**Direct drive extruder with built-in hotend: product brief**

**Who and why**
- Owners and small makers of filament 3D printers want one compact print head that feeds filament, melts it and lays it down.
- It is sold as an upgrade part: 5,000 a year.

**Printing**
- 1.75 mm PLA and PETG, arriving through the printer's 4 mm guide tube.
- Push on the filament: at least 45 N.
- At least 800 steps per mm at 16 microsteps.
- Retraction at 30 mm/s.
- Melt up to 230 °C; from cold to 210 °C within 90 s.
- Rooms of 15 to 35 °C. The filament must stay solid until it reaches the melt zone.

**Handling**
- Open the grip with one finger: 35 N at most. A careless 60 N shove must do no harm.
- The user can nudge filament by hand with the motor off.
- Grip adjustable without tools.
- Nozzles change on the printer with ordinary spanners. A 15 N sideways knock on the tip must not bend anything.

**Fits with**
- Carriage plate with two M3 clearance holes 15 mm apart, on the left, on the right or underneath. Plates reach up to 7 mm forward of the screw line.
- Standard M6 x 1 nozzles, 0.4 mm orifice.
- Printer board: 24 V; heater output 2 A; motor driver 1 A per phase, for 1.8 degree motors; input for a 100k NTC sensor. The board cuts the heater on a runaway.

**Size and mass**
- At most 85 mm along the motor axis, 50 mm wide and 85 mm high, without leads and plugs.
- At most 260 g, since the carriage carries it.

**Cost**
- Built cost up to 60 euros.
- Tooling made only for this product: up to 8,000 euros in total.

---

**What the filament asks of the drive**

An 8 mm feed wheel moves 25.1 mm of filament a turn. A 1.8 degree motor at 16 microsteps gives 3,200 steps a turn, so 800 steps/mm needs a reduction of at least 6.3. I take 7:1, which gives 22,400 / 25.1 = 891 steps/mm. Retraction at 30 mm/s then turns the motor at about 500 rpm; a much higher ratio would make that harder.

With a 0.05 N m motor the push is 0.05 x 7 / 0.004 = 88 N before losses. Without gears it would be 12.5 N, far short of 45 N.

**Why a 35 mm motor and two gear stages**

The motor is a NEMA 14, 35.2 mm square, 22 mm long, 0.8 A and about 96 g. A 42 mm motor of the same length would weigh about 138 g, scaled by its face. That alone takes the head from 230 to 272 g, over the limit.

A single 7:1 stage fails on width. To leave 1.2 mm of wall round the 5 mm motor shaft, a pinion of module 0.3 needs 27 teeth, so its wheel would need 189 teeth and measure 57 mm. Two stages fit: 49:27 at module 0.3, then 54:14 at module 0.5, exactly 7:1. The large gear is 27.7 mm across. Its rim stands 1.5 mm out of a side window, where a thumb can turn it.

**Two halves in line with the motor**

Motor, gear housing, front body and fan stand in one row. A fan on the window side would make the head at least 51 mm wide and cover the thumb gear. In front it costs only length.

The housing is 14.5 mm long and the front body 24.5 mm. Two M3 x 35 screws clamp both to the motor. Each gear shaft runs in two 683 bearings, one in each half, with 0.2 mm end float. The carriage threads lie 2.6 mm from the motor's face. The gear rim is 8.5 mm forward of them and the tension knob about 14 mm, so a plate that reaches 7 mm forward clears both.

**Gripping from both sides**

One toothed wheel against a plain roller would drive only one side of the filament. I use two identical wheels, coupled by 16 teeth of module 0.6 beside the gripping bands. Each band has 25 wedge teeth with a shallow concave groove. I estimate a hold of 60 N in PLA.

The wheels are 100Cr6, hardened through, because their teeth bite at every step. One is pressed on the output shaft; the other runs on a needle cage in the lever.

Below the wheels, the PTFE liner's 2 mm bore starts 5.3 mm from the nip. Over that length, buckling of 1.75 mm PLA would take about 485 N (pi² x 3,000 x 0.46 / 5.3²). The plastic itself yields first, at about 2.4 x 50 = 120 N, so the gap is safe for 45 N in cold PLA. Warm filament and PETG are softer and belong in the push test.

**A lever that opens with one finger**

Spring and idler both lie 7.5 mm below the pivot. The spring has 1.1 mm wire, is 7 mm outside and gives 14.5 N/mm. In work it is 11.6 mm long instead of 15.4, so it presses with 55 N. A hollow M10 x 0.75 screw changes this by 11 N a turn.

The finger tab lies 18 to 26 mm above the pivot. At its lower edge, with the screw fully in and the lever open, it takes 73 x 7.5 / 18 = 30 N. The lever opens the nip to 2.4 mm, while the coupling teeth stay in mesh. A second stop at 1.44 mm keeps the gripping teeth apart when there is no filament.

**Keeping the heat below the neck**

The heat break is stainless steel, with a neck 3 mm outside, 2 mm inside and 3 mm long. Its resistance is 0.003 / (16 x 3.9e-6) = 48 K/W. With the block at 230 °C and the cold side near 50 °C, 3.8 W passes. A 6 mm tube of the same length would pass over six times as much.

The heat goes through thermal paste into the front body, whose 0.8 mm fins lie under a 35 mm fan. The liner ends above the neck, so it never meets the melt.

**Block, heater and nozzle**

A 40 W cartridge draws 1.7 A; a 50 W one would exceed the board's 2 A. Block, nozzle and cartridge hold about 9 J/K, so 190 K of heating takes 9 x 190 / 40 = 43 s before losses.

The nozzle butts on the heat break inside the block. That joint is the seal, so 3.2 mm stays free between hexagon and block. The block has flats for a 14 mm spanner, because the neck cannot take the tightening torque: 1.5 N m would put about 350 MPa of shear in it.

**Making 5,000 a year without dies**

Housing, front body and lever could be die cast, but three dies do not fit the 8,000 euro tooling limit. Moulded plastic would also need dies and would carry the hotend's heat poorly. They are milled from 6061 and anodised, with the fits masked. This asks for rounded inside corners, fin gaps wider than the cutter, and both bearing seats of each half reamed in one clamping.

The gears are hobbed from 42CrMo4. Pinion and wheel on the middle shaft are separate pieces, so the hob can run out. The output shaft is turned from C45 and ground. Its collar bears the pressing of gear and feed wheel, so the 3 mm journals do not.

Heat break, nozzle and tension screw are turned from bar, the liner is parted off from 4 x 2 tube, and the spring is coiled from wire. Motor, fan, guard, bearings, pins, screws, collet, heater, sensor, clip and plugs are bought.

**Order of assembly**

1. Press the pinion on the motor shaft and set the housing on the motor's pilot.
2. Build both shafts with gears and bearings. Insert the middle shaft, then lower the output shaft 1 mm aside, past the other's bearing, and slide it into mesh.
3. Press pivot pin and collet into the front body, pin the idler into the lever, and slip the lever on its pivot.
4. Close the halves; the pivot pin guides them. Tighten the body screws, then fit spring and tension screw from outside.
5. Join heat break, liner, block and nozzle. Push this hotend in with paste and lock it with two set screws between the fins.
6. Fit heater, sensor, fan, guard, plugs and clip. Retighten the nozzle hot.

**Check against the brief**

- Filament and guide tube: met; 2 mm bore, and a collet for 4 mm tube. The path widens to 3.2 to 3.4 mm at the lead-ins below the guide tube and beside the wheels, so that a curled tip finds its way.
- Push of 45 N: to be tested. The motor has margin; the 60 N grip is an estimate.
- Resolution: met, 891 steps/mm.
- Retraction at 30 mm/s: to be tested.
- 230 °C, and 210 °C within 90 s: to be tested.
- Filament solid up to the melt zone in a 35 °C room: to be tested.
- Opening force: met, 30 N against 35 N; a 10% stiffer spring and pivot friction still fit.
- 60 N shove: to be tested. The 2 mm pivot pin sees about 130 N at its worse end, 41 MPa in shear, but the lever has only 1.3 mm of wall beside its hole, whose stress must be worked out first.
- Hand feed and tool-free grip: met, by gear rim and tension screw.
- Nozzle: met; M6 x 1, 0.4 mm, with 7 and 14 mm spanners. The 14 mm one goes on low, since the heater stands 1 mm out of the front flat; 4.3 mm of flat is free below it.
- 15 N knock: met by calculation. 15 x 20.2 / 2.13 = 142 MPa in the neck. Thin cold-drawn 303 yields at about 400 MPa cold; even a 40% loss to heat leaves 240.
- Carriage: met on the left and right. Underneath, the plate must end within 15 mm behind the screw line, ahead of the motor's socket; the buyer must confirm that.
- Board: met; 24 V, 1.7 A heater, 0.8 A motor, 100k NTC.
- Size: met; 74 mm long over the guard's screws, 43 mm wide (46 with the tension screw backed right out) and 75.5 mm high, within 85 x 50 x 85.
- Mass: met, about 230 g of 260.
- Cost: not costed. Parts and assembly must be priced against 60 euros, fixtures and special cutters against 8,000. Milling, bar turning, stock tube, one feed wheel for both places and standard bought parts serve it.

Weak spots still open: the grip groove is only 0.08 mm deep, to be deepened if the push falls short, and the hob has little run-out beside the coupling teeth, so its diameter must be settled with the gear maker. The heater sits behind a 0.5 mm web and is held by one set screw; that hold needs a heat-cycle test. A hard crash, or a nozzle change without a spanner on the block, can bend or twist the neck; the buyer must say whether a spare heat break answers that. The head has no thermostat of its own and relies on the board, as the brief provides.

design.py (build123d, millimetres) builds the pieces and their assembly, and ends with product, the parts list, where each made piece names the folder of its shop programs. Its other words: bodies: what moves as one, the first standing still; joins: how the copies of a body hold; joints: a tree, each at 0 in the pose drawn; holds_by: the pair that keeps a setting, or hand, or load; stops: copies that meet at the end of a range; couples: gears, screws, belts and cables; followers: pushed along until they touch; springs: their two ends; cables: drawn only; order: each copy with the way it comes from, and how far; show: about six seconds of the product at work; stands: false if it is held, hung or bolted down; mounted: what a wall, door or bench holds; comes_out: pulls right out; prop: only held or worked on; pushed: stays until it is moved on; part_of: the larger machine; yearly: how many are made in a year; spec: the ratings, loads, sizes and flows of such a product. Part 1 of 2:

FILE: design.py
"""Direct drive extruder with built-in hotend, for 1.75 mm filament.

Head frame: origin on the motor's face, Z along its axis toward the motor,
Y up the filament, X away from the gear window.
"""
from math import acos, atan2, cos, degrees, hypot, pi, radians, sin, tan

from build123d import *


# Outline and standard faces
SIDE, CORNER, WALL, INSIDE_R = 35.2, 2.6, 2, 3.5
HALF = SIDE / 2
MOTOR_HOLE, PILOT_D, PILOT_H, MOTOR_SHAFT = 13, 22, 2, 5  # NEMA 14
FAN_HOLE, FAN_SIDE, FAN_T = 14.5, 35, 10  # 3510 fan
M3, M3_CORE, M3_CLEAR, M6, M6_CORE = 3, 2.5, 3.4, 6, 5
BODY_SCREWS = [(-MOTOR_HOLE, -MOTOR_HOLE), (MOTOR_HOLE, MOTOR_HOLE)]
FAN_SCREWS = [(-FAN_HOLE, FAN_HOLE), (FAN_HOLE, -FAN_HOLE)]
BEARING_ID, BEARING_OD, BEARING_W, RELIEF_D, RELIEF_DEPTH = 3, 7, 3, 5.5, 0.2  # bearing 683
JOURNAL_D = BEARING_ID + 0.004  # m5 in the inner rings
SEAT_D, SEAT_MOUTH = BEARING_OD + 0.01, 7.8  # the outer rings slide into countersunk H7 seats
PRESS, FLOAT, END_FLOAT = 0.02, 0.1, 0.2

# Levels along the motor axis
JOINT, FIN_ROOT, FAN_FACE, TRAY_FLOOR = -14.5, -31.5, -39, -9.3
FLOOR, WHEEL_FLOOR, BOSS_TOP = -27.5, -5.2, -10.9

# Gears as (module, teeth, shift, tooth thinning): 49/27 x 54/14 = 7
MOTOR_PINION, COMPOUND_WHEEL = (0.3, 27, 0, 0.025), (0.3, 49, -0.1, 0.025)  # the wheel is cut small, for the play in the motor's pilot
PINION, OUTPUT_GEAR = (0.5, 14, 0.3, 0.03), (0.5, 54, -0.3, 0.03)
COUPLING = (0.6, 16, -0.1, 0.02)
GRIP = (0.3, 25, 0.1, 0.12)  # wedges that bite the filament, 0.15 thick in the groove and 0.45 at the root
FIRST_CENTRES = MOTOR_PINION[0] * (MOTOR_PINION[1] + COMPOUND_WHEEL[1]) / 2
SECOND_CENTRES = PINION[0] * (PINION[1] + OUTPUT_GEAR[1]) / 2
RATIO = COMPOUND_WHEEL[1] / MOTOR_PINION[1] * OUTPUT_GEAR[1] / PINION[1]

# Axes
FILAMENT_D, BORE, FILAMENT_X, FILAMENT_Z, NIP_Y = 1.75, 2, -0.4, -26, 2.5
GROOVE_D, NIP = 8, 1.7  # the teeth sink in until the nip is about 1.6
FEED_CENTRES = GROOVE_D + NIP
OUTPUT = (FILAMENT_X - FEED_CENTRES / 2, NIP_Y)
IDLER = (FILAMENT_X + FEED_CENTRES / 2, NIP_Y)
PIVOT, PIVOT_D, PIVOT_PLAY = (9.5, 10), 2, 0.03  # an ISO 8734 dowel, slim enough to leave walls toward the gear pocket and the fork
PIVOT_L, PIVOT_SEAT, PIVOT_MOUTH = 20, 3.8, 2.6  # the pin enters the gear housing first and guides the halves together
PIVOT_PRESS, PIVOT_GRIP, PIVOT_PILOT = 0.005, 3.2, 1.8  # m6, pressed down to a shoulder in the front body; the housing's blind hole shuts it in
IDLER_PIN_D, IDLER_PIN_L, IDLER_PIN_PLAY = 3, 13.8, 0.01  # a DIN 5402 roller, 0 to -0.002
NEEDLE_D, WHEEL_BORE = 1, 5.008  # G6 for the K3x5x9 cage, which runs with 0.01 of play
OFFSET = hypot(*OUTPUT)
COMPOUND_ANGLE = atan2(OUTPUT[1], OUTPUT[0]) + acos((FIRST_CENTRES**2 + OFFSET**2 - SECOND_CENTRES**2) / (2 * FIRST_CENTRES * OFFSET))
COMPOUND = (FIRST_CENTRES * cos(COMPOUND_ANGLE), FIRST_CENTRES * sin(COMPOUND_ANGLE))

# Gear housing
WINDOW, LUG_AT, LUG_H, LUG_PLAY = 20.2, 12.4, 2.5, 0.03
MOUNT_PITCH, MOUNT_Z, MOUTH = 15, -2.6, 3.6
MOUNTS, TAP_ROOM = [((-1, 0, 0), 6), ((1, 0, 0), 4.5), ((0, -1, 0), 4.5)], 0.8  # (face, thread)
GEAR_ROOM, BOSS_D, TRAY_Y = 0.25, 9.2, 7
PILOT_RECESS, PINION_POCKET = (PILOT_D + 0.05, 2.4), (9.4, 8.1)

# Front body
FIN_T, FIN_PITCH, FIN_MIDDLE, POST, POST_R, SCREW_ROOM, GAP_R = 0.8, 6, -0.8, 6.8, 2.5, 8.2, 1.7
FAN_THREAD, FAN_TAP_ROOM, PIVOT_ROOM = 5.6, 1.2, 2.5
COLUMN_W, COLUMN_END, COLUMN_TOP, COLUMN_CORE = 8.4, -3.5, -16.5, -19.5
RIB_PITCH, RIB_GAP = 2.4, 1.6
RIB_SLOTS = [COLUMN_END - k * RIB_PITCH + RIB_GAP / 2 for k in range(1, 6)]
GRUB_Y, GRUB_FLOOR = (-9.8, -15), -33.5  # the heat break's set screws lie between the fins, under the fan
GUIDE_TOP, NOSE_W, NOSE_GAP, NOSE_L = -21.8, 4.4, 3.5, 2.5
CATCH_BORE, LIP = 3.2, 0.6  # the lip under the wheels holds the liner down and leaves its funnel open
TUBE_D, TUBE_BORE, TUBE_DEPTH = 4, 4.1, 6  # 4 x 2 PTFE tube, as guide tube and as liner
COLLET_D, COLLET_L = 6.5, 4  # seat of the guide tube's push-in collet
LEVER_SLOT, SPRING_WALL, CLIP_Y = 2.6, 14, -9
CHEEK_FLOOR = -30.1

# Lever and spring
LEVER_BACK, LEVER_FRONT, LEVER_KNEE, LEVER_TOP, LEVER_SLOPE = 11, 4.4, 21, 36.3, 15
LEVER_FACE, STEM_Z, TAB_Z, TAB_Y, TAB_R, TAB_CHAMFER = JOINT - 0.2, -20, -6.2, 28, 2.5, 0.4
CHEEK_R, CHEEK_Y, CHEEK_Z, HUB_Y, HUB_Z, WAIST_R = 3.2, 6.5, CHEEK_FLOOR + FLOAT, 13.5, -27, 5
HEEL_X, HEEL_R, FOOT_SLOPE = 12.5, 1, 12
TOE = (IDLER[0] - CHEEK_R, NIP_Y - CHEEK_R * tan(radians(45 - FOOT_SLOPE / 2)))
HEEL = (HEEL_X, TOE[1] - (HEEL_X - TOE[0]) * tan(radians(FOOT_SLOPE)))
FORK_D, FORK_BAND, FORK_GEAR = 25, (-3.4, 1), (-2.3, 1)  # side cutter and its two centres
LEVER_SHUT, LEVER_OPEN = -2, 5
SPRING_D, SPRING_SEAT, SPRING_WIRE, SPRING_COILS, SPRING_FREE = 7, 7.4, 1.1, 5, 15.4
SPRING_Z, SPRING_FROM, SPRING_TO = -22, 11, 22.5
TENSION_D, TENSION_PITCH, TENSION_SHANK, TENSION_RELIEF = 10, 0.75, 4, (9, 1.1)  # M10 x 0.75
TENSION_IN = 0.5  # 11 N a turn; the knob seats at 62 N, before the spring can go solid
KNOB_D, KNOB_END, KNOB_CHAMFER = 11, 1.2, 0.5
TENSION_X = HALF + TENSION_IN - TENSION_SHANK
TENSION_L = SPRING_TO + KNOB_END - TENSION_X

# Gears and shafts
MOTOR_PINION_Z, MOTOR_PINION_W = -7.5, 5
WHEEL_Z, WHEEL_W, WHEEL_HUB = -7.5, 2, (7, 2.8)
PINION_W, PINION_SHAFT_D, OUTPUT_SHAFT_D, SHOULDER_D, LEAD = 4.3, 4, 5, 4, 0.2
GEAR_Z, GEAR_W = -14.1, 3
FEED_L, BAND_W, WAIST_D, COUPLING_W, GROOVE_R = 9, 2.2, 6.8, 3.2, 1.8
SHAFT_COLLAR_D, WHEEL_SEAT_L = 7.5, 3.5  # wheel and gear are pressed up to the collar; the gripping band lies over a slip fit
FEED_Z = FILAMENT_Z - BAND_W / 2
FORK_FROM, FORK_Z, FORK_STEP = FEED_Z - 0.2, FEED_Z + FEED_L + 0.2, COUPLING_W + 0.4
SHAFT_Z = FLOOR - BEARING_W + END_FLOAT
PINION_SHAFT_L, OUTPUT_SHAFT_L = WHEEL_FLOOR + BEARING_W - SHAFT_Z, BOSS_TOP + BEARING_W - SHAFT_Z
PINION_TOP = WHEEL_Z - WHEEL_HUB[1] - SHAFT_Z

# Hotend
BLOCK_D, BLOCK_FLAT, BLOCK_H, BLOCK_CHAMFER, BLOCK_Y = 24, 7, 11.5, 2.5, -31  # held by a 14 mm spanner while the nozzle is tightened
HEATER_D, HEATER_X, SENSOR_D, SENSOR_X, CARTRIDGE_Z = 6, -6.5, 3, 7.8, 7.3
CARTRIDGE_L, CARTRIDGE_END = 15, 8
STEP_X, STEP_Z, STEP_DEPTH, STEP_GROOVE = -1.4, 5.3, 1, 0.8
NOZZLE_Y, NOZZLE_AF, TIP_D, CONE_D, CONE_H, HEX_H = -39.2, 7, 1, 6, 2, 3  # M6 x 1 nozzle, 7 mm spanner
UNDERCUT_D, UNDERCUT_L, NOZZLE_THREAD, ORIFICE, LAND = 4.6, 1.5, 6.5, 0.4, 0.8
NOZZLE_L = CONE_H + HEX_H + UNDERCUT_L + NOZZLE_THREAD
SEAL_Y = NOZZLE_Y + NOZZLE_L  # nozzle and heat break butt here and share the block's thread, about 5 each
FLANGE_D, FLANGE_T, COLLAR_D, COLLAR_L = 7, 0.5, 5, 0.4
FLANGE_AF = 6  # spanner flats, toward the motor and the fan
NECK_D, NECK_L, NECK_R, SHANK_D, SHANK_L, SHANK_PLAY = 3, 3, 0.5, 6, 11, 0.02
FLANGE_TOP, SHANK_BORE = -HALF - SEAL_Y, SHANK_L + 0.9
BREAK_THREAD, BREAK_L = FLANGE_TOP - FLANGE_T - COLLAR_L - NECK_L, FLANGE_TOP + SHANK_L
DISH_D = M6 + 2 * (BLOCK_Y + BLOCK_H - SEAL_Y - BREAK_THREAD)  # the block is countersunk down to the thread, so that the neck stands free
LINER_Y, FUNNEL_D = -17, 3.4  # the liner runs unbroken from above the neck to a 60 degree funnel under the wheels
LINER_L = NIP_Y - NOSE_GAP - LIP - LINER_Y

# Bought units
MOTOR_L, STACK_Z, STACK_R, CAP_LAP = 22, 6, 21.2, 1.1
LAMINA, LAMINAE, LAMINA_EDGE = 0.5, 14, 0.12
STACK_END, TIE_SEAT, BOARD_Z, SOCKET_W = STACK_Z + LAMINA * LAMINAE, 19.4, 18.5, 16
GUARD_WIRE, EYE_R = 1.4, 2.6
FILAMENT_L = 50
LEAD_D, CLIP_D, CLIP_T, CLIP_W, CLIP_REACH = 1.3, 4, 0.8, 7, 9  # six AWG 22 leads in a P-clip
PLUG_X, PLUG_Y, PLUG_PITCH = HALF + 4.5, 6, 2.5
HEATER_PLUG, SENSOR_PLUG, FAN_PLUG = -41, -32.5, -50

LEAN, LIFT = 43, 47.4
POSE = Pos(0, 0, LIFT) * Rot(0, -LEAN, 0) * Plane.YZ.location
LOW, HIGH = (Align.CENTER, Align.CENTER, Align.MIN), (Align.CENTER, Align.CENTER, Align.MAX)


def tip_d(gear):
    return gear[0] * (gear[1] + 2 + 2 * gear[2])


def swung(point, angle):
    """Where a point of the lever lies once the lever has turned."""
    return Vector(PIVOT) + (Vector(point) - Vector(PIVOT)).rotate(Axis.Z, angle)


def corner(sketch, *points):
    return [sketch.vertices().sort_by_distance(point)[0] for point in points]


def turned(*profile):
    """A solid of revolution about Z through (diameter, z) points."""
    with BuildPart() as body:
        with BuildSketch(Plane.XZ):
            with BuildLine():
                Polyline([(d / 2, z) for d, z in profile], close=True)
            make_face()
        revolve(axis=Axis.Z)
    return body.part


def drilled(*steps):
    """A blind hole down from z = 0 in (diameter, depth) steps, ending in the drill's point."""
    profile, top = [(0, 0)], 0
    for d, depth in steps:
        profile += [(d, -top), (d, -depth)]
        top = depth
    return turned(*profile, (0, -top - d / 2 / tan(radians(59))))


def countersink(d, angle=118):
    return turned((0, 0), (d, 0), (0, -d / 2 / tan(radians(angle / 2))))


def teeth(module, count, shift, thinning):
    """Outline of a 20 degree involute spur gear with a tooth on +X."""
    pitch, pressure = module * count / 2, radians(20)
    base, tip, root = pitch * cos(pressure), pitch + module * (1 + shift), pitch - module * (1.25 - shift)
    half = (module * (pi / 2 + 2 * shift * tan(pressure)) - thinning) / (2 * pitch) + tan(pressure) - pressure

    def flank(r, side):
        roll = acos(min(base / r, 1))
        return Vector(r, 0).rotate(Axis.Z, side * degrees(half - tan(roll) + roll))

    foot = max(base, root)
    with BuildLine() as tooth:
        for side in (-1, 1):
            ThreePointArc([flank(r, side) for r in (foot, 0.6 * foot + 0.4 * tip, tip)])
            if root < base:
                Line(flank(root, side), flank(base, side))
        ThreePointArc(flank(tip, -1), (tip, 0), flank(tip, 1))
        RadiusArc(flank(root, 1), flank(root, -1).rotate(Axis.Z, 360 / count), -root)
    return Face(Wire([edge.rotate(Axis.Z, k * 360 / count) for k in range(count) for edge in tooth.edges()]))


def outline():
    with BuildSketch() as square:
        Rectangle(SIDE, SIDE)
        chamfer(square.vertices(), CORNER)
    return square.sketch


def lugs(inner):
    """The two screw corners, where the front body steps into the housing."""
    with BuildSketch() as squares:
        with PolarLocations(0, 2), Locations((inner, inner)):
            Rectangle(HALF, HALF, align=Align.MIN)
    return squares.sketch


def make_gear_housing():
    with BuildPart() as housing:
        extrude(outline(), amount=JOINT)
        with BuildSketch(Plane.XY.offset(JOINT)):
            with Locations((WALL - HALF, WALL - HALF)):  # the tray leaves the pivot's corner solid
                RectangleRounded(SIDE - 2 * WALL, HALF - WALL + TRAY_Y, INSIDE_R, align=Align.MIN)
                RectangleRounded(HALF - WALL, SIDE - 2 * WALL, INSIDE_R, align=Align.MIN)
            with Locations(OUTPUT):
                Circle(tip_d(OUTPUT_GEAR) / 2 + GEAR_ROOM)
            with Locations((-HALF, NIP_Y)):
                Rectangle(3 * WALL, WINDOW)
        extrude(amount=TRAY_FLOOR - JOINT, mode=Mode.SUBTRACT)
        extrude(Pos(0, 0, JOINT) * lugs(LUG_AT), amount=LUG_H, mode=Mode.SUBTRACT)
        with Locations((*OUTPUT, BOSS_TOP)):
            Cylinder(BOSS_D / 2, TRAY_FLOOR - BOSS_TOP, align=LOW)
        with Locations((*COMPOUND, JOINT)):
            Cylinder(tip_d(COMPOUND_WHEEL) / 2 + GEAR_ROOM, WHEEL_FLOOR - JOINT, align=LOW, mode=Mode.SUBTRACT)
        with Locations((*OUTPUT, BOSS_TOP), (*COMPOUND, WHEEL_FLOOR)):
            Cylinder(SEAT_D / 2, BEARING_W, align=LOW, mode=Mode.SUBTRACT)
            add(countersink(SEAT_MOUTH), rotation=(180, 0, 0), mode=Mode.SUBTRACT)
            Hole(RELIEF_D / 2)
        for d, depth in (PILOT_RECESS, PINION_POCKET):
            Hole(d / 2, depth)
        with Locations(*BODY_SCREWS):
            Hole(M3_CLEAR / 2)
        with Locations(Location((*PIVOT, JOINT), (180, 0, 0))):
            add(drilled((PIVOT_D + PIVOT_PLAY, PIVOT_SEAT), (PIVOT_PILOT, PIVOT_SEAT + 0.6)), mode=Mode.SUBTRACT)
            add(countersink(PIVOT_MOUTH, 90), mode=Mode.SUBTRACT)
        # Carriage mounting: M3 pairs in both sides and the underside
        for face, depth in MOUNTS:
            with Locations(Plane((0, 0, MOUNT_Z), (0, 0, 1), face).offset(HALF)), GridLocations(0, MOUNT_PITCH, 1, 2):
                CounterBoreHole(M3_CORE / 2, M3 / 2, depth, depth + TAP_ROOM)
                add(countersink(MOUTH, 90), mode=Mode.SUBTRACT)
    return housing.part


def guide(way):
    """A filament guide from the rim to a nose between the feed wheels; way is 1 above them, -1 below."""
    half = [(COLUMN_W / 2, way * HALF), (COLUMN_W / 2, NIP_Y + way * (NOSE_GAP + NOSE_L)), (NOSE_W / 2, NIP_Y + way * NOSE_GAP)]
    with BuildSketch() as plan:
        Polygon([(FILAMENT_X + x, y) for x, y in half] + [(FILAMENT_X - x, y) for x, y in half[::-1]], align=None)
    return plan.sketch

def make_front_body():
    inlet_left = FILAMENT_X - COLUMN_W / 2
    with BuildPart() as body:
        extrude(Pos(0, 0, FAN_FACE) * outline(), amount=JOINT - FAN_FACE)
        with BuildSketch(Plane.XY.offset(JOINT)):
            add(outline())
            add(lugs(LUG_AT + LUG_PLAY), mode=Mode.INTERSECT)
        extrude(amount=LUG_H - FLOAT)
        # Feed chamber, open below round the column and above for the lever
        with BuildSketch(Plane.XY.offset(FLOOR)):
            with Locations((WALL - HALF, WALL - HALF)):
                RectangleRounded(HALF - WALL + SPRING_WALL, SIDE - 2 * WALL, INSIDE_R, align=Align.MIN)
            with Locations((HALF - WALL, HALF - WALL)):  # room for the body screw
                RectangleRounded(3 * INSIDE_R, 2 * INSIDE_R + 0.1, INSIDE_R, align=Align.MAX)
            with Locations((0, -HALF)):
                Rectangle(2 * (LUG_AT + LUG_PLAY), 4 * WALL)
            with Locations((LEVER_SLOT, HALF - 2 * WALL)):
                Rectangle(LUG_AT + LUG_PLAY - LEVER_SLOT, 3 * WALL, align=Align.MIN)
        extrude(amount=-FLOOR, mode=Mode.SUBTRACT)
        with BuildSketch(Plane.XY.offset(FLOOR)):
            add([guide(1), guide(-1)])
            with Locations((inlet_left, HALF - WALL)):
                Rectangle(INSIDE_R, INSIDE_R, align=Align.MAX)
            with Locations((inlet_left - INSIDE_R, HALF - WALL - INSIDE_R)):
                Circle(INSIDE_R, mode=Mode.SUBTRACT)
        extrude(amount=GUIDE_TOP - FLOOR)
        # Ribbed column round the heat break
        with Locations((FILAMENT_X, (COLUMN_END - HALF) / 2, FLOOR)):
            Box(COLUMN_W, COLUMN_END + HALF, COLUMN_TOP - FLOOR, align=LOW)
        with Locations([(FILAMENT_X, y, COLUMN_CORE) for y in RIB_SLOTS]):
            Box(COLUMN_W, RIB_GAP, COLUMN_TOP - COLUMN_CORE, align=LOW, mode=Mode.SUBTRACT)
        # Recess for the lever's rear cheek: its two walls are the lever's stops
        shut = swung(IDLER, LEVER_SHUT).X - CHEEK_R
        wide = swung((HEEL_X - HEEL_R, HEEL[1] + HEEL_R / tan(radians(45 - FOOT_SLOPE / 2))), LEVER_OPEN).X + HEEL_R
        toe, heel, high = (shut, TOE[1] - 1), (wide, HEEL[1] - 0.8), CHEEK_Y + 0.8
        with BuildSketch(Plane.XY.offset(CHEEK_FLOOR)) as recess:
            Polygon(toe, heel, (wide, high), (LEVER_FRONT - 0.5, high), (shut, NIP_Y + 1.9), align=None)
            fillet(corner(recess, toe), INSIDE_R)
            fillet(corner(recess, heel, (wide, high), (LEVER_FRONT, high), (shut, NIP_Y + 1.9)), GAP_R)
        extrude(amount=FLOOR - CHEEK_FLOOR, mode=Mode.SUBTRACT)
        with Locations((*OUTPUT, FLOOR), (*COMPOUND, FLOOR)):
            CounterBoreHole(RELIEF_D / 2, SEAT_D / 2, BEARING_W, BEARING_W + RELIEF_DEPTH)
            add(countersink(SEAT_MOUTH), mode=Mode.SUBTRACT)
        with Locations((*PIVOT, FLOOR)):
            CounterBoreHole(PIVOT_PILOT / 2, PIVOT_D / 2, PIVOT_GRIP, FLOOR - FIN_ROOT)
        with Locations(*BODY_SCREWS):
            Hole(M3_CLEAR / 2)
        # Cooling channels between the fins, open toward the window side
        edges = [-HALF + FIN_T / 2] + [FIN_MIDDLE + k * FIN_PITCH for k in range(-2, 4)]
        spans = [(-SIDE, HALF - POST)] + [(-SIDE, HALF - FIN_T)] * 4 + [(POST - HALF, SIDE)]
        channels = list(zip(edges, edges[1:], spans))
        beside_pad = [(below, above, span) for below, above, (left, right) in channels[:2] for span in ((left, inlet_left), (inlet_left + COLUMN_W, right))]
        for floor, rows in ((GRUB_FLOOR, channels), (FIN_ROOT, beside_pad + channels[2:])):  # a pad stays for the set screws' threads
            with BuildSketch(Plane.XY.offset(FAN_FACE)):
                for below, above, (left, right) in rows:
                    with Locations((left, below + FIN_T / 2)):
                        RectangleRounded(right - left, above - below - FIN_T, GAP_R, align=Align.MIN)
            extrude(amount=floor - FAN_FACE, mode=Mode.SUBTRACT)
        with BuildSketch(Plane.XY.offset(FAN_FACE)):  # room for the body screws' heads and the pivot hole
            with Locations((-HALF - GAP_R, -HALF + FIN_T)):
                RectangleRounded(SCREW_ROOM + GAP_R, FIN_PITCH + GAP_R, GAP_R, align=Align.MIN)
            with Locations((PIVOT[0] - PIVOT_ROOM, HALF - SCREW_ROOM - 1)):
                Rectangle(2 * SCREW_ROOM, 2 * SCREW_ROOM, align=Align.MIN)
        extrude(amount=FIN_ROOT - FAN_FACE, mode=Mode.SUBTRACT)
        with BuildSketch(Plane.XY.offset(FAN_FACE)):  # the fan post's rounded edge
            with Locations((-HALF, HALF - POST)):
                Rectangle(POST_R, POST_R, align=Align.MIN)
            with Locations((POST_R - HALF, HALF - POST + POST_R)):
                Circle(POST_R, mode=Mode.SUBTRACT)
        extrude(amount=FIN_ROOT - FAN_FACE, mode=Mode.SUBTRACT)
        with Locations([Location((x, y, FAN_FACE), (180, 0, 0)) for x, y in FAN_SCREWS]):
            add(drilled((M3, FAN_THREAD), (M3_CORE, FAN_THREAD + FAN_TAP_ROOM)), mode=Mode.SUBTRACT)
        with Locations([(FILAMENT_X, y, FILAMENT_Z) for y in GRUB_Y]):
            Cylinder(M3 / 2, FILAMENT_Z - GRUB_FLOOR, align=HIGH, mode=Mode.SUBTRACT)
        # Threads for the tension screw and the cable clip
        for y, d in ((NIP_Y, TENSION_D), (CLIP_Y, M3)):
            with Locations(Location((HALF, y, SPRING_Z), (0, 90, 0))):
                Hole(d / 2, HALF - SPRING_WALL)
        # Filament path
        with Locations(Location((FILAMENT_X, HALF, FILAMENT_Z), (-90, 0, 0))):
            add(drilled((COLLET_D, COLLET_L), (TUBE_BORE, TUBE_DEPTH), (CATCH_BORE, TUBE_DEPTH + 0.1)), mode=Mode.SUBTRACT)
            Hole(BORE / 2, HALF - NIP_Y)
        with Locations(Location((FILAMENT_X, -HALF, FILAMENT_Z), (90, 0, 0))):
            add(drilled((SHANK_D, SHANK_L + 0.3), (SHANK_D - 0.2, SHANK_BORE)), mode=Mode.SUBTRACT)
            add(drilled((TUBE_BORE, HALF + LINER_Y + LINER_L), (CATCH_BORE, HALF + NIP_Y + NOSE_GAP)), mode=Mode.SUBTRACT)  # its point flares the inlet's lower mouth
    return body.part


def make_lever():
    crest = LEVER_FRONT + (LEVER_TOP - LEVER_KNEE) * tan(radians(LEVER_SLOPE))
    nose, throat, nape = (TOE[0], NIP_Y + 1.4), (LEVER_FRONT, CHEEK_Y + 0.5), (LEVER_BACK, HUB_Y - 0.7)
    with BuildPart() as lever:
        with BuildSketch(Plane.XY.offset(CHEEK_Z)) as side:
            Polygon(TOE, HEEL, (HEEL_X, PIVOT[1] - 0.7), nape, (LEVER_BACK, LEVER_TOP), (crest, LEVER_TOP), (LEVER_FRONT, LEVER_KNEE), throat, nose, align=None)
            fillet(corner(side, TOE, nose), CHEEK_R)
            fillet(corner(side, throat, nape), WAIST_R)
            fillet(corner(side, HEEL), HEEL_R)
        extrude(amount=TAB_Z - CHEEK_Z)
        with BuildSketch(Plane.ZY) as hook:
            Polygon((CHEEK_Z, HEEL[1]), (LEVER_FACE, HEEL[1]), (LEVER_FACE, TAB_Y), (TAB_Z, TAB_Y), (TAB_Z, LEVER_TOP), (STEM_Z, LEVER_TOP),
                    (STEM_Z, HUB_Y), (HUB_Z, HUB_Y), (HUB_Z, CHEEK_Y), (CHEEK_Z, CHEEK_Y), align=None)
            fillet(corner(hook, (TAB_Z, TAB_Y), (TAB_Z, LEVER_TOP), (STEM_Z, LEVER_TOP)), TAB_R)
        extrude(amount=SIDE, both=True, mode=Mode.INTERSECT)
        slope = lever.faces().filter_by(GeomType.PLANE).sort_by_distance((LEVER_FRONT, TAB_Y, STEM_Z + 2))[0]
        chamfer([edge for edge in slope.edges() if edge.center().Y > LEVER_KNEE + 1], TAB_CHAMFER)
        # Fork for the idler
        with Locations((*FORK_BAND, FORK_FROM)):
            Cylinder(FORK_D / 2, FORK_Z - FORK_FROM, align=LOW, mode=Mode.SUBTRACT)
        with Locations((*FORK_GEAR, FORK_Z - FORK_STEP)):
            Cylinder(FORK_D / 2, FORK_STEP, align=LOW, mode=Mode.SUBTRACT)
        with Locations(PIVOT):
            Hole((PIVOT_D + PIVOT_PLAY) / 2, -CHEEK_Z)
        with Locations(IDLER):  # the pin slips through the front cheek and is pressed into the rear one, flush with its face
            CounterBoreHole((IDLER_PIN_D - PRESS) / 2, (IDLER_PIN_D + IDLER_PIN_PLAY) / 2, -FORK_FROM, -CHEEK_Z)
        with Locations(Location((HEEL_X, NIP_Y, SPRING_Z), (0, 90, 0))):
            Hole(SPRING_SEAT / 2, HEEL_X - SPRING_FROM)
    return lever.part


def make_spring():
    with BuildPart() as spring:
        Cylinder(SPRING_D / 2, SPRING_TO - SPRING_FROM, align=LOW)
        Hole(SPRING_D / 2 - SPRING_WIRE)
    return spring.part


def make_tension_screw():
    """A knurled cup that holds the spring's outer end."""
    relief_d, relief_l = TENSION_RELIEF
    pocket, thread_end = TENSION_L - KNOB_END, TENSION_SHANK - relief_l
    return turned((SPRING_SEAT, 0), (relief_d, 0), (TENSION_D, (TENSION_D - relief_d) / 2), (TENSION_D, thread_end), (relief_d, thread_end), (relief_d, TENSION_SHANK),
                  (KNOB_D, TENSION_SHANK), (KNOB_D, TENSION_L - KNOB_CHAMFER), (KNOB_D - 2 * KNOB_CHAMFER, TENSION_L), (0, TENSION_L), (0, pocket), (SPRING_SEAT, pocket))


def spur(gear, width, bore, hub=None):
    """A gear on z = 0, with its hub (diameter, length) below."""
    with BuildPart() as wheel:
        extrude(teeth(*gear), amount=width, dir=(0, 0, 1))
        if hub:
            with Locations((0, 0, -hub[1])):
                Cylinder(hub[0] / 2, hub[1], align=LOW)
        Hole(bore / 2)
    return wheel.part


def make_motor_pinion():
    return spur(MOTOR_PINION, MOTOR_PINION_W, MOTOR_SHAFT - PRESS)


def make_compound_wheel():
    return spur(COMPOUND_WHEEL, WHEEL_W, PINION_SHAFT_D, WHEEL_HUB)


def make_output_gear():
    return spur(OUTPUT_GEAR, GEAR_W, OUTPUT_SHAFT_D)


def journal(d):
    """A shaft's end, up to its shoulder for the bearing's inner ring."""
    return [(BEARING_ID - 2 * LEAD, 0), (JOURNAL_D, LEAD), (JOURNAL_D, BEARING_W), (d - 2 * LEAD, BEARING_W), (d, BEARING_W + LEAD)]


def make_pinion_shaft():
    seat = PINION_SHAFT_D + PRESS
    with BuildPart() as shaft:
        add(turned((0, 0), *journal(seat), *[(d, PINION_SHAFT_L - z) for d, z in journal(seat)[::-1]], (0, PINION_SHAFT_L)))
        extrude(Pos(0, 0, PINION_TOP) * teeth(*PINION), amount=PINION_W, dir=(0, 0, -1))
    return shaft.part


WHEEL_STOP, GEAR_STOP, OUTPUT_SEAT = FEED_Z + FEED_L - SHAFT_Z, GEAR_Z - SHAFT_Z, OUTPUT_SHAFT_D + PRESS
WHEEL_END = journal(SHOULDER_D)[:-1] + [(OUTPUT_SHAFT_D - PRESS, BEARING_W + 0.7), (OUTPUT_SHAFT_D - PRESS, WHEEL_STOP - WHEEL_SEAT_L - LEAD),
                                        (OUTPUT_SEAT, WHEEL_STOP - WHEEL_SEAT_L), (OUTPUT_SEAT, WHEEL_STOP)]
GEAR_END = [(d, OUTPUT_SHAFT_L - z) for d, z in journal(SHOULDER_D)[:-1] + [(OUTPUT_SEAT, BEARING_W + 0.7)]] + [(OUTPUT_SEAT, GEAR_STOP)]


def make_output_shaft():
    return turned((0, 0), *WHEEL_END, (SHAFT_COLLAR_D, WHEEL_STOP), (SHAFT_COLLAR_D, GEAR_STOP), *GEAR_END[::-1], (0, OUTPUT_SHAFT_L))


def make_feed_wheel():
    with BuildPart() as wheel:
        extrude(teeth(*GRIP), amount=BAND_W, dir=(0, 0, 1))
        Cylinder(WAIST_D / 2, FEED_L, align=LOW)
        extrude(Pos(0, 0, FEED_L) * teeth(*COUPLING), amount=COUPLING_W, dir=(0, 0, -1))
        with Locations((0, 0, BAND_W / 2)):  # concave groove across the gripping teeth
            Torus(GROOVE_D / 2 + GROOVE_R, GROOVE_R, mode=Mode.SUBTRACT)
        Hole(WHEEL_BORE / 2)
    return wheel.part


def make_heat_break():
    shank, neck_top, liner_seat = SHANK_D - SHANK_PLAY, BREAK_THREAD + NECK_L, LINER_Y - SEAL_Y
    with BuildPart() as tube:
        add(turned((BORE, 0), (M6 - 1.4, 0), (M6, 0.7), (M6, BREAK_THREAD), (NECK_D, BREAK_THREAD), (NECK_D, neck_top), (COLLAR_D, neck_top),
                   (COLLAR_D, neck_top + COLLAR_L), (FLANGE_D, neck_top + COLLAR_L), (FLANGE_D, FLANGE_TOP), (shank, FLANGE_TOP),
                   (shank, BREAK_L - 0.3), (shank - 0.6, BREAK_L), (TUBE_BORE, BREAK_L), (TUBE_BORE, liner_seat), (BORE, liner_seat)))
        fillet(tube.edges().filter_by(GeomType.CIRCLE).filter_by(lambda edge: abs(2 * edge.radius - NECK_D) < 0.01), NECK_R)
        with Locations((0, 0, FLANGE_TOP)), GridLocations(0, FLANGE_AF + FLANGE_D, 1, 2):
            Box(FLANGE_D, FLANGE_D, FLANGE_T, align=HIGH, mode=Mode.SUBTRACT)
    return tube.part


def make_liner():
    return turned((BORE, 0), (TUBE_D, 0), (TUBE_D, LINER_L), (FUNNEL_D, LINER_L), (BORE, LINER_L - (FUNNEL_D - BORE) / 2 / tan(radians(30))))


def make_heater_block():
    with BuildPart() as block:
        Cylinder(BLOCK_D / 2, BLOCK_H, align=LOW)
        chamfer(block.edges().sort_by(Axis.Z)[0], BLOCK_CHAMFER)
        Box(BLOCK_D + 2, 2 * BLOCK_FLAT, BLOCK_H, align=LOW, mode=Mode.INTERSECT)
        flat = Plane.XZ.offset(BLOCK_FLAT)
        with Locations((0, 0, BLOCK_H)):
            CounterSinkHole(M6 / 2, DISH_D / 2, counter_sink_angle=90)
        for x, d in ((HEATER_X, HEATER_D), (SENSOR_X, SENSOR_D)):
            with Locations(flat), Locations((x, CARTRIDGE_Z)):
                Hole(d / 2)
            with Locations((x, 0)):
                Cylinder(M3 / 2, CARTRIDGE_Z, align=LOW, mode=Mode.SUBTRACT)
        # Sunk corner of the flat, with a groove round it
        with BuildSketch(flat) as step:
            with Locations((STEP_X, STEP_Z)):
                RectangleRounded(BLOCK_D, BLOCK_H, STEP_GROOVE + 0.1, align=(Align.MIN, Align.MAX))
        extrude(amount=-STEP_DEPTH, mode=Mode.SUBTRACT)
        with BuildSketch(flat):
            add(step.sketch_local)
            offset(amount=-STEP_GROOVE, mode=Mode.SUBTRACT)
        extrude(amount=-STEP_DEPTH - STEP_GROOVE / 2, mode=Mode.SUBTRACT)
    return block.part


HEX_TOP, HEX_ACROSS = CONE_H + HEX_H, NOZZLE_AF / cos(pi / 6)
NOZZLE_TIP = [(TIP_D, 0), (CONE_D, CONE_H), (NOZZLE_AF, CONE_H), (HEX_ACROSS + 0.2, CONE_H + 0.4), (HEX_ACROSS + 0.2, HEX_TOP)]


def make_nozzle():
    with BuildPart() as nozzle:
        add(turned((ORIFICE, 0), *NOZZLE_TIP, (UNDERCUT_D, HEX_TOP), (UNDERCUT_D, HEX_TOP + UNDERCUT_L), (M6, HEX_TOP + UNDERCUT_L),
                   (M6, NOZZLE_L - 0.7), (M6 - 1.4, NOZZLE_L), (ORIFICE, NOZZLE_L)))
        with BuildSketch():
            RegularPolygon(NOZZLE_AF / 2, 6, major_radius=False)
        extrude(amount=NOZZLE_L, mode=Mode.INTERSECT)
        with Locations((0, 0, NOZZLE_L)):
            add(drilled((BORE, NOZZLE_L - LAND - 0.5)), mode=Mode.SUBTRACT)
    return nozzle.part


# Bought parts
def make_motor_front():
    with BuildPart() as cap:
        extrude(outline(), amount=STACK_Z + CAP_LAP)
        with Locations((0, 0, STACK_Z)):
            Cylinder(STACK_R, CAP_LAP, align=LOW, mode=Mode.SUBTRACT)
        with Locations((0, 0, -PILOT_H)):
            Cylinder(PILOT_D / 2, PILOT_H, align=LOW)
        with Locations((-HALF, 0)):
            Box(6, 21, 1, align=LOW, mode=Mode.SUBTRACT)
        Hole(MOTOR_SHAFT / 2 + 0.05)
        with GridLocations(2 * MOTOR_HOLE, 2 * MOTOR_HOLE, 2, 2):
            Hole(M3 / 2)
    return cap.part


def make_motor_stator():
    with BuildPart() as stator:
        with BuildSketch() as lamina:
            Rectangle(SIDE, SIDE)
            Circle(STACK_R, mode=Mode.INTERSECT)
        extrude(offset(lamina.sketch, -LAMINA_EDGE, mode=Mode.PRIVATE), amount=LAMINA * LAMINAE)
        with BuildSketch(*[Plane.XY.offset(k * LAMINA + LAMINA_EDGE / 2) for k in range(LAMINAE)]):
            add(lamina.sketch)
        extrude(amount=LAMINA - LAMINA_EDGE)
        Hole(MOTOR_SHAFT / 2 + 0.05)
        with GridLocations(2 * MOTOR_HOLE, 2 * MOTOR_HOLE, 2, 2):
            Hole(M3_CLEAR / 2)
    return stator.part

def make_motor_rear():
    with BuildPart() as cap:
        with BuildSketch(Plane.XY.offset(STACK_END - CAP_LAP)) as plan:
            Rectangle(SIDE, SIDE)
            chamfer(plan.vertices(), CORNER)
            fillet(plan.vertices(), 2)
        extrude(amount=MOTOR_L - STACK_END + CAP_LAP)
        with Locations((0, -HALF, MOTOR_L - 1.1)):
            Box(15, 7.2, 2.2)
        fillet(cap.faces().sort_by(Axis.Z)[-1].edges(), 0.5)
        with Locations((0, 0, STACK_END - CAP_LAP)):
            Cylinder(STACK_R, CAP_LAP, align=LOW, mode=Mode.SUBTRACT)
        with Locations((0, 0, MOTOR_L)):
            CounterBoreHole(MOTOR_SHAFT / 2 + 0.05, 4.7, 3)
            with GridLocations(2 * MOTOR_HOLE, 2 * MOTOR_HOLE, 2, 2):
                CounterBoreHole(M3_CLEAR / 2, 3.1, MOTOR_L - TIE_SEAT)
        chamfer([e for hole in cap.faces().sort_by(Axis.Z)[-1].inner_wires() for e in hole.edges()], 0.3)
    return cap.part


def make_motor_screw():
    with BuildPart() as screw:
        Cylinder(2.7, 2.2, align=LOW)
        fillet(screw.edges().sort_by(Axis.Z)[-1], 1.1)
        add(turned((0, 0), (M3, 0), (M3, -15), (0, -15)))
        with BuildSketch(Plane.XY.offset(2.2)):
            Rectangle(3.2, 0.8)
            Rectangle(0.8, 3.2)
        extrude(amount=-1.3, mode=Mode.SUBTRACT)
    return screw.part


def make_motor_rotor():
    end = MOTOR_L - 1.4
    return turned((0, MOTOR_PINION_Z), (MOTOR_SHAFT, MOTOR_PINION_Z), (MOTOR_SHAFT, end - 1.5), (9.2, end - 1.5), (9.2, end - 0.4), (7, end - 0.4), (7, end - 0.1),
                  (MOTOR_SHAFT, end - 0.1), (MOTOR_SHAFT - 0.6, end), (1.4, end), (0, end - 0.6))


def make_motor_board():
    with BuildPart() as board:
        Box(SOCKET_W, 5.6, 1.2, align=(Align.CENTER, Align.MAX, Align.MIN))
    return board.part


def make_motor_socket():
    """PH socket, 6 ways at 2 mm."""
    with BuildPart() as socket:
        Box(SOCKET_W, 6.4, 5.4, align=(Align.CENTER, Align.MAX, Align.MAX))
        with Locations((0, -6.4, -2.7)):
            Box(SOCKET_W - 1.6, 9.6, 4, mode=Mode.SUBTRACT)
        with Locations((0, -6.4, -5.4)):
            Box(SOCKET_W - 5, 6, 2, mode=Mode.SUBTRACT)
        with Locations((0, -6.4, 0)):
            Box(SOCKET_W, 1.4, 6, mode=Mode.SUBTRACT)
        with Locations((0, -6.4, -3.6)):  # latch slots in the ends
            Box(SOCKET_W, 4.4, 1, mode=Mode.SUBTRACT)
        with Locations((0, -3.2, -2.2)), GridLocations(2, 0, 6, 1):
            Box(0.5, 3.6, 0.5)
    return socket.part


def make_fan_frame():
    with BuildPart() as frame:
        with BuildSketch():
            Rectangle(FAN_SIDE, FAN_SIDE)
            Circle(18.9, mode=Mode.INTERSECT)
            with GridLocations(2 * FAN_HOLE, 2 * FAN_HOLE, 2, 2):
                Circle(2.95)
        extrude(amount=FAN_T)
        with BuildSketch():
            RectangleRounded(FAN_SIDE, FAN_SIDE, 3)
        extrude(amount=3)
        Hole(16.7)
        with BuildSketch():
            Circle(8.5)
            with PolarLocations(12.5, 4, start_angle=30):
                Rectangle(9, 1.8)
        extrude(amount=1.2)
        Cylinder(3, 7, align=LOW)
        with GridLocations(2 * FAN_HOLE, 2 * FAN_HOLE, 2, 2):
            Hole(M3_CLEAR / 2)
    return frame.part


def make_fan_rotor():
    with BuildPart() as rotor:
        with Locations((0, 0, 5.5)), PolarLocations(11.5, 7):
            Box(10, 8.5, 0.6, rotation=(45, 0, 0))
        Cylinder(16.2, FAN_T, align=LOW, mode=Mode.INTERSECT)
        add(turned((6.1, 1.6), (17, 1.6), (17, 8.8), (15.6, 9.5), (0, 9.5), (0, 7.05), (6.1, 7.05)))
    return rotor.part


def make_fan_guard():
    r, reach = GUARD_WIRE / 2, hypot(FAN_HOLE, FAN_HOLE)
    with BuildPart() as guard:
        with Locations((0, 0, r)):
            with PolarLocations(reach, 4, start_angle=45):
                Torus(EYE_R, r)
            with PolarLocations((reach - EYE_R + 4) / 2, 4, start_angle=45):
                Cylinder(r - 0.05, reach - EYE_R - 4, rotation=(0, 90, 0))
        with Locations((0, 0, 2.4 * r)):
            for ring in (5, 9, 13):
                Torus(ring, r - 0.1)
    return guard.part


def make_plug(thick, length, width):
    """A latching two-way plug; the leads enter at y = 0."""
    with BuildPart() as plug:
        Box(thick, length, width, align=(Align.CENTER, Align.MIN, Align.CENTER))
        with Locations((thick / 2, 0.6 * length, 0)):
            Box(2.4, 0.6 * length, width / 2)
    return plug.part


def make_cable_clip():
    """P-clip on z = 0, about its screw hole."""
    radius = CLIP_D / 2 + CLIP_T
    with BuildPart() as clip:
        with BuildSketch(Plane.XZ):
            with Locations((-CLIP_W / 2, 0)):
                Rectangle(CLIP_REACH + CLIP_W / 2, 2 * CLIP_T, align=Align.MIN)
            with Locations((CLIP_REACH, radius)):
                Circle(radius)
                Circle(CLIP_D / 2, mode=Mode.SUBTRACT)
        extrude(amount=CLIP_W / 2, both=True)
        Hole(M3_CLEAR / 2)
    return clip.part


def make_collet():
    """Push-in collet: a barbed ring below z = 0, the release cap above."""
    ring, barb = COLLET_D, COLLET_D + 0.09
    return turned((TUBE_D, -COLLET_L), (ring - 0.5, -COLLET_L), (barb, 1 - COLLET_L), (barb, 2 - COLLET_L), (ring, 2 - COLLET_L), (ring, 0),
                  (5.4, 0), (5.4, 0.6), (6.8, 0.6), (6.8, 1.5), (4.8, 1.5), (TUBE_D, 1))


def make_rod(d, length, bore=0):
    return turned((bore, 0), (d, 0), (d, length), (bore, length))


def make_pin(d, length):
    return turned((0, 0), (d - 0.6, 0), (d, 0.3), (d, length - 0.3), (d - 0.6, length), (0, length))


def make_screw(length, head, key):
    """An M3 socket screw under a head of (diameter, z) points; a set screw has none."""
    top = head[-1][1]
    with BuildPart() as screw:
        add(turned((0, -length), (2.3, -length), (M3, 0.36 - length), *head, (0, top)))
        with BuildSketch(Plane.XY.offset(top)):
            RegularPolygon(key / 2, 6, major_radius=False)
        extrude(amount=-1.2, mode=Mode.SUBTRACT)
    return screw.part


def make_body_screw():
    with BuildPart() as screw:
        add(make_screw(35, [(M3, 0), (5.5, 0), (5.5, 2.7), (5, 3)], 2.5))
        with BuildSketch(), PolarLocations(2.8, 36):  # knurled head
            Rectangle(0.25, 0.25, rotation=45)
        extrude(amount=3, mode=Mode.SUBTRACT)
    return screw.part


def place(xy, z, turn=0):
    return POSE * Location((*xy, z), (0, 0, turn))


def hotend(y):
    return POSE * Location((FILAMENT_X, y, FILAMENT_Z), (-90, 0, 0))


def fan(xy=(0, 0), height=0):
    return POSE * Location((*xy, FAN_FACE - height), (180, 0, 0))


def far_side(x, y):
    return POSE * Location((x, y, SPRING_Z), (0, 90, 0))


def at(x, y, z):
    return list((POSE * Pos(x, y, z)).position)


def way(x, y, z):
    return list((Vector(at(x, y, z)) - POSE.position).normalized())


FIRST_MESH = degrees(COMPOUND_ANGLE)
SECOND_MESH = degrees(atan2(OUTPUT[1] - COMPOUND[1], OUTPUT[0] - COMPOUND[0]))
BEARINGS = [place(COMPOUND, WHEEL_FLOOR), place(COMPOUND, SHAFT_Z), place(OUTPUT, BOSS_TOP), place(OUTPUT, SHAFT_Z)]
HEATER_FIT, SENSOR_FIT = HEATER_D - 0.04, SENSOR_D - 0.04

if __name__ == "__main__":
    feed_wheel, motor_screw = make_feed_wheel(), make_motor_screw()
    inner_ring, outer_ring = make_rod(4.3, BEARING_W, BEARING_ID), make_rod(BEARING_OD, BEARING_W, 4.4)
    button_head = [(M3, 0), (5.7, 0), (5.7, 0.3), (4.6, 1.1), (2.6, 1.65)]
    body_screw, fan_screw, short_screw = make_body_screw(), make_screw(16, button_head, 2), make_screw(4, [(M3, 0)], 1.5)
    block = hotend(BLOCK_Y)
    assembly = Compound(children=[
        POSE * make_gear_housing(),  # Gear housing-1
        POSE * make_front_body(),  # Front body-1
        POSE * make_lever(),  # Lever-1
        far_side(SPRING_FROM, NIP_Y) * make_spring(),  # Lever spring-1
        far_side(TENSION_X, NIP_Y) * make_tension_screw(),  # Tension screw-1
        place(PIVOT, FLOOR - PIVOT_GRIP - 0.2) * make_pin(PIVOT_D + PIVOT_PRESS, PIVOT_L),  # Pivot pin-1
        place(IDLER, CHEEK_Z) * make_pin(IDLER_PIN_D, IDLER_PIN_L),  # Idler pin-1
        place(IDLER, FEED_Z) * make_rod(WHEEL_BORE, FEED_L, WHEEL_BORE - 2 * NEEDLE_D),  # Needle cage-1
        place((0, 0), MOTOR_PINION_Z, FIRST_MESH) * make_motor_pinion(),  # Motor pinion-1
        place(COMPOUND, WHEEL_Z, FIRST_MESH + 180 + 180 / COMPOUND_WHEEL[1]) * make_compound_wheel(),  # Compound wheel-1
        place(COMPOUND, SHAFT_Z, SECOND_MESH) * make_pinion_shaft(),  # Pinion shaft-1
        place(OUTPUT, GEAR_Z, SECOND_MESH + 180 + 180 / OUTPUT_GEAR[1]) * make_output_gear(),  # Output gear-1
        place(OUTPUT, SHAFT_Z) * make_output_shaft(),  # Output shaft-1
        place(OUTPUT, FEED_Z) * feed_wheel,  # Feed wheel-1
        place(IDLER, FEED_Z, 180 + 180 / COUPLING[1]) * feed_wheel,  # Feed wheel-2
        *[seat * inner_ring for seat in BEARINGS],  # Bearing inner ring
        *[seat * outer_ring for seat in BEARINGS],  # Bearing outer ring
        hotend(SEAL_Y) * make_heat_break(),  # Heat break-1
        hotend(LINER_Y) * make_liner(),  # Liner-1
        hotend(HALF) * make_collet(),  # Tube collet-1
        block * make_heater_block(),  # Heater block-1
        hotend(NOZZLE_Y) * Rot(0, 0, 45) * make_nozzle(),  # Nozzle-1
        block * Location((HEATER_X, CARTRIDGE_END, CARTRIDGE_Z), (90, 0, 0)) * make_rod(HEATER_FIT, CARTRIDGE_L),  # Heater cartridge-1
        block * Location((SENSOR_X, CARTRIDGE_END, CARTRIDGE_Z), (90, 0, 0)) * make_rod(SENSOR_FIT, CARTRIDGE_L),  # Thermistor-1
        block * Location((HEATER_X, 0, CARTRIDGE_Z - HEATER_FIT / 2 - 4), (180, 0, 0)) * short_screw,  # Heater screw-1
        block * Location((SENSOR_X, 0, CARTRIDGE_Z - SENSOR_FIT / 2 - 6), (180, 0, 0)) * make_screw(6, [(M3, 0)], 1.5),  # Thermistor screw-1
        *[fan((FILAMENT_X, y), FAN_FACE - FILAMENT_Z + (SHANK_D - SHANK_PLAY) / 2 + 4) * short_screw for y in GRUB_Y],  # Heat break screw
        *[fan(xy, FAN_FACE - FIN_ROOT) * body_screw for xy in BODY_SCREWS],  # Body screw
        POSE * make_motor_front(),  # Motor front-1
        place((0, 0), STACK_Z) * make_motor_stator(),  # Motor stator-1
        POSE * make_motor_rear(),  # Motor rear-1
        POSE * make_motor_rotor(),  # Motor rotor-1
        *[place((x * MOTOR_HOLE, y * MOTOR_HOLE), TIE_SEAT) * motor_screw for x in (-1, 1) for y in (-1, 1)],  # Motor screw
        place((0, -HALF), BOARD_Z) * make_motor_board(),  # Motor board-1
        place((0, -HALF), BOARD_Z) * make_motor_socket(),  # Motor socket-1
        fan() * make_fan_frame(),  # Fan frame-1
        fan() * make_fan_rotor(),  # Fan rotor-1
        fan(height=FAN_T) * make_fan_guard(),  # Fan guard-1
        *[fan(xy, FAN_T + GUARD_WIRE) * fan_screw for xy in FAN_SCREWS],  # Fan screw
        far_side(HALF, CLIP_Y) * make_cable_clip(),  # Cable clip-1
        far_side(HALF + 2 * CLIP_T, CLIP_Y) * make_screw(5, button_head, 2),  # Clip screw-1
        place((PLUG_X, PLUG_Y), HEATER_PLUG) * make_plug(4.4, 14, 6.9),  # Supply plug-1
        place((PLUG_X, PLUG_Y), SENSOR_PLUG) * make_plug(2.5, 13, 5.1),  # Sensor plug-1
        place((PLUG_X, PLUG_Y), FAN_PLUG) * make_plug(4.2, 10, 5.7),  # Fan plug-1
        hotend(HALF - FILAMENT_L) * make_rod(FILAMENT_D, FILAMENT_L),  # Filament-1
    ])

MOTOR = "stepper motor NEMA 14, 22 long, shaft 5x7.5, 1.8 deg, 0.8 A, 0.05 N m"
FAN = "fan 35x35x10 24 V 1.5 W"
ALUMINIUM, GEAR_STEEL, BLACK = "aluminium 6061-T6", "alloy steel 42CrMo4", "#1c1c20 anodised aluminium"
AXIAL, AHEAD, UP, DOWN, ASIDE = way(0, 0, 1), way(0, 0, -1), way(0, 1, 0), way(0, -1, 0), way(1, 0, 0)
OUT_OF_MESH = way(OUTPUT[0] - COMPOUND[0], OUTPUT[1] - COMPOUND[1], 0)
MOTOR_PARTS = ["Motor front-1", "Motor stator-1", "Motor rear-1", "Motor rotor-1", "Motor board-1", "Motor socket-1", *[f"Motor screw-{k}" for k in (1, 2, 3, 4)]]


def made(name, material, finish, **more):
    return {name: {"folder": name.lower().replace(" ", "_"), "material": material, "finish": finish, **more}}


def thread(male, d, pitch, start, end):
    return {"male": male, "d": d, "pitch": pitch, "from": start, "to": end}


def hinge(name, on, xy, **more):
    return {"name": name, "type": "hinge", "on": on, "moves": name, "at": at(*xy, FILAMENT_Z), "axis": AXIAL, **more}


def put(names, toward, travel=40):
    return {"put": names, "from": toward, "travel": travel}


def lead(finish, pole, plug, *route):
    """A wire through (point, direction) pairs and the clip to its plug; the six poles lie round the clip's eye."""
    turn = radians(60 * pole - 120)
    x, z = HALF + CLIP_T + CLIP_D / 2 + LEAD_D * cos(turn), SPRING_Z - CLIP_REACH + LEAD_D * sin(turn)
    rising = [(x, CLIP_Y - CLIP_W / 2, z), (x, CLIP_Y + CLIP_W / 2, z), (PLUG_X, PLUG_Y, plug + (0.5 - pole % 2) * PLUG_PITCH)]
    return {"d": LEAD_D, "finish": finish, "through": [["frame", at(*point), way(*heading)] for point, heading in [*route, *[(point, (0, 1, 0)) for point in rising]]]}


def cartridge_lead(pole, plug, x, rise):
    y, z = BLOCK_Y + CARTRIDGE_Z + rise, FILAMENT_Z - CARTRIDGE_END
    return lead("black fabric", pole, plug, ((FILAMENT_X + x, y, z), (0, 0, -1)), ((FILAMENT_X + x + 5, y, z - 4 + x / 4), (1, 0, 0)))


def fan_lead(pole, finish):
    return lead(finish, pole, FAN_PLUG, ((FAN_SIDE / 2, -11.5 - 1.4 * pole, FAN_FACE - 1.5), (1, 0, 0)))


def bearing(k):
    return [f"Bearing inner ring-{k}", f"Bearing outer ring-{k}"]


product = {
    "name": "Direct drive extruder",
    "yearly": 5000,
    "pieces": {
        **made("Gear housing", ALUMINIUM, BLACK),
        **made("Front body", ALUMINIUM, BLACK, threads=[thread(False, TENSION_D, TENSION_PITCH, [HALF, NIP_Y, SPRING_Z], [SPRING_WALL, NIP_Y, SPRING_Z])]),
        **made("Lever", ALUMINIUM, BLACK),
        **made("Lever spring", "spring steel", "steel"),
        **made("Tension screw", "brass C360", "brass", threads=[thread(True, TENSION_D, TENSION_PITCH, [0, 0, 0], [0, 0, TENSION_SHANK - TENSION_RELIEF[1]])]),
        **made("Motor pinion", GEAR_STEEL, "steel"),
        **made("Compound wheel", GEAR_STEEL, "steel"),
        **made("Pinion shaft", GEAR_STEEL, "steel"),
        **made("Output gear", GEAR_STEEL, "blackened steel"),
        **made("Output shaft", "steel C45", "steel"),
        **made("Feed wheel", "bearing steel 100Cr6", "steel"),
        **made("Heat break", "stainless steel 303", "stainless steel", threads=[thread(True, M6, 1, [0, 0, 0], [0, 0, BREAK_THREAD])]),  # from cold-drawn bar
        **made("Liner", "PTFE", "white plastic"),
        **made("Heater block", ALUMINIUM, "aluminium", threads=[thread(False, M6, 1, [0, 0, 0], [0, 0, BLOCK_H])]),
        **made("Nozzle", "brass C360", "brass", threads=[thread(True, M6, 1, [0, 0, NOZZLE_L], [0, 0, NOZZLE_L - NOZZLE_THREAD])]),
        "Pivot pin": {"bought": "hardened dowel pin ISO 8734 2m6x20", "material": "bearing steel 100Cr6", "finish": "steel", "grams": 0.5},
        "Idler pin": {"bought": "hardened needle roller DIN 5402 3x13.8", "material": "bearing steel 100Cr6", "finish": "steel", "grams": 0.8},
        "Needle cage": {"bought": "needle roller bearing K3x5x9", "material": "bearing steel 100Cr6", "finish": "steel", "grams": 0.4},
        "Bearing inner ring": {"bought": "BEARING 683"},
        "Bearing outer ring": {"bought": "BEARING 683"},
        "Heater cartridge": {"bought": "cartridge heater 6x15 24 V 40 W", "material": "stainless steel 304", "finish": "stainless steel", "grams": 2},
        "Thermistor": {"bought": "thermistor cartridge 3x15 NTC 100k", "material": "stainless steel 304", "finish": "stainless steel", "grams": 0.5},
        "Heater screw": {"bought": "ISO4026 M3x4"},
        "Thermistor screw": {"bought": "ISO4026 M3x6"},
        "Heat break screw": {"bought": "ISO4026 M3x4"},
        "Body screw": {"bought": "ISO4762 M3x35", "finish": "nickel steel"},
        "Fan screw": {"bought": "ISO7380 M3x16", "finish": "nickel steel"},
        "Motor front": {"bought": MOTOR, "material": "aluminium A380", "finish": "black paint", "grams": 14,
                        "threads": [thread(False, M3, 0.5, [x, y, 0], [x, y, 4.4]) for x, y in BODY_SCREWS]},
        "Motor stator": {"bought": MOTOR, "material": "mild steel S235", "finish": "blackened steel", "grams": 56},
        "Motor rear": {"bought": MOTOR, "material": "aluminium A380", "finish": "black paint", "grams": 16},
        "Motor rotor": {"bought": MOTOR, "material": "steel C45", "finish": "steel", "grams": 4.5},
        "Motor screw": {"bought": MOTOR, "material": "mild steel S235", "finish": "zinc steel", "grams": 1},
        "Motor board": {"bought": MOTOR, "material": "FR4", "finish": "#2fa386 plastic", "grams": 0.5},
        "Motor socket": {"bought": MOTOR, "material": "PA6", "finish": "white plastic", "grams": 0.5},
        "Fan frame": {"bought": FAN, "material": "PBT-GF30", "finish": "black plastic", "grams": 6},
        "Fan rotor": {"bought": FAN, "material": "PBT-GF30", "finish": "black plastic", "grams": 3},
        "Fan guard": {"bought": "wire finger guard for a 35 mm fan", "material": "mild steel S235", "finish": "chrome", "grams": 3},
        "Tube collet": {"bought": "barbed push-in collet for 4 mm tube", "material": "brass C360", "finish": "black plastic", "grams": 0.4},
        "Cable clip": {"bought": "nylon P-clip 4 mm for M3", "material": "PA6", "finish": "black plastic", "grams": 0.2},
        "Clip screw": {"bought": "ISO7380 M3x5", "finish": "nickel steel"},
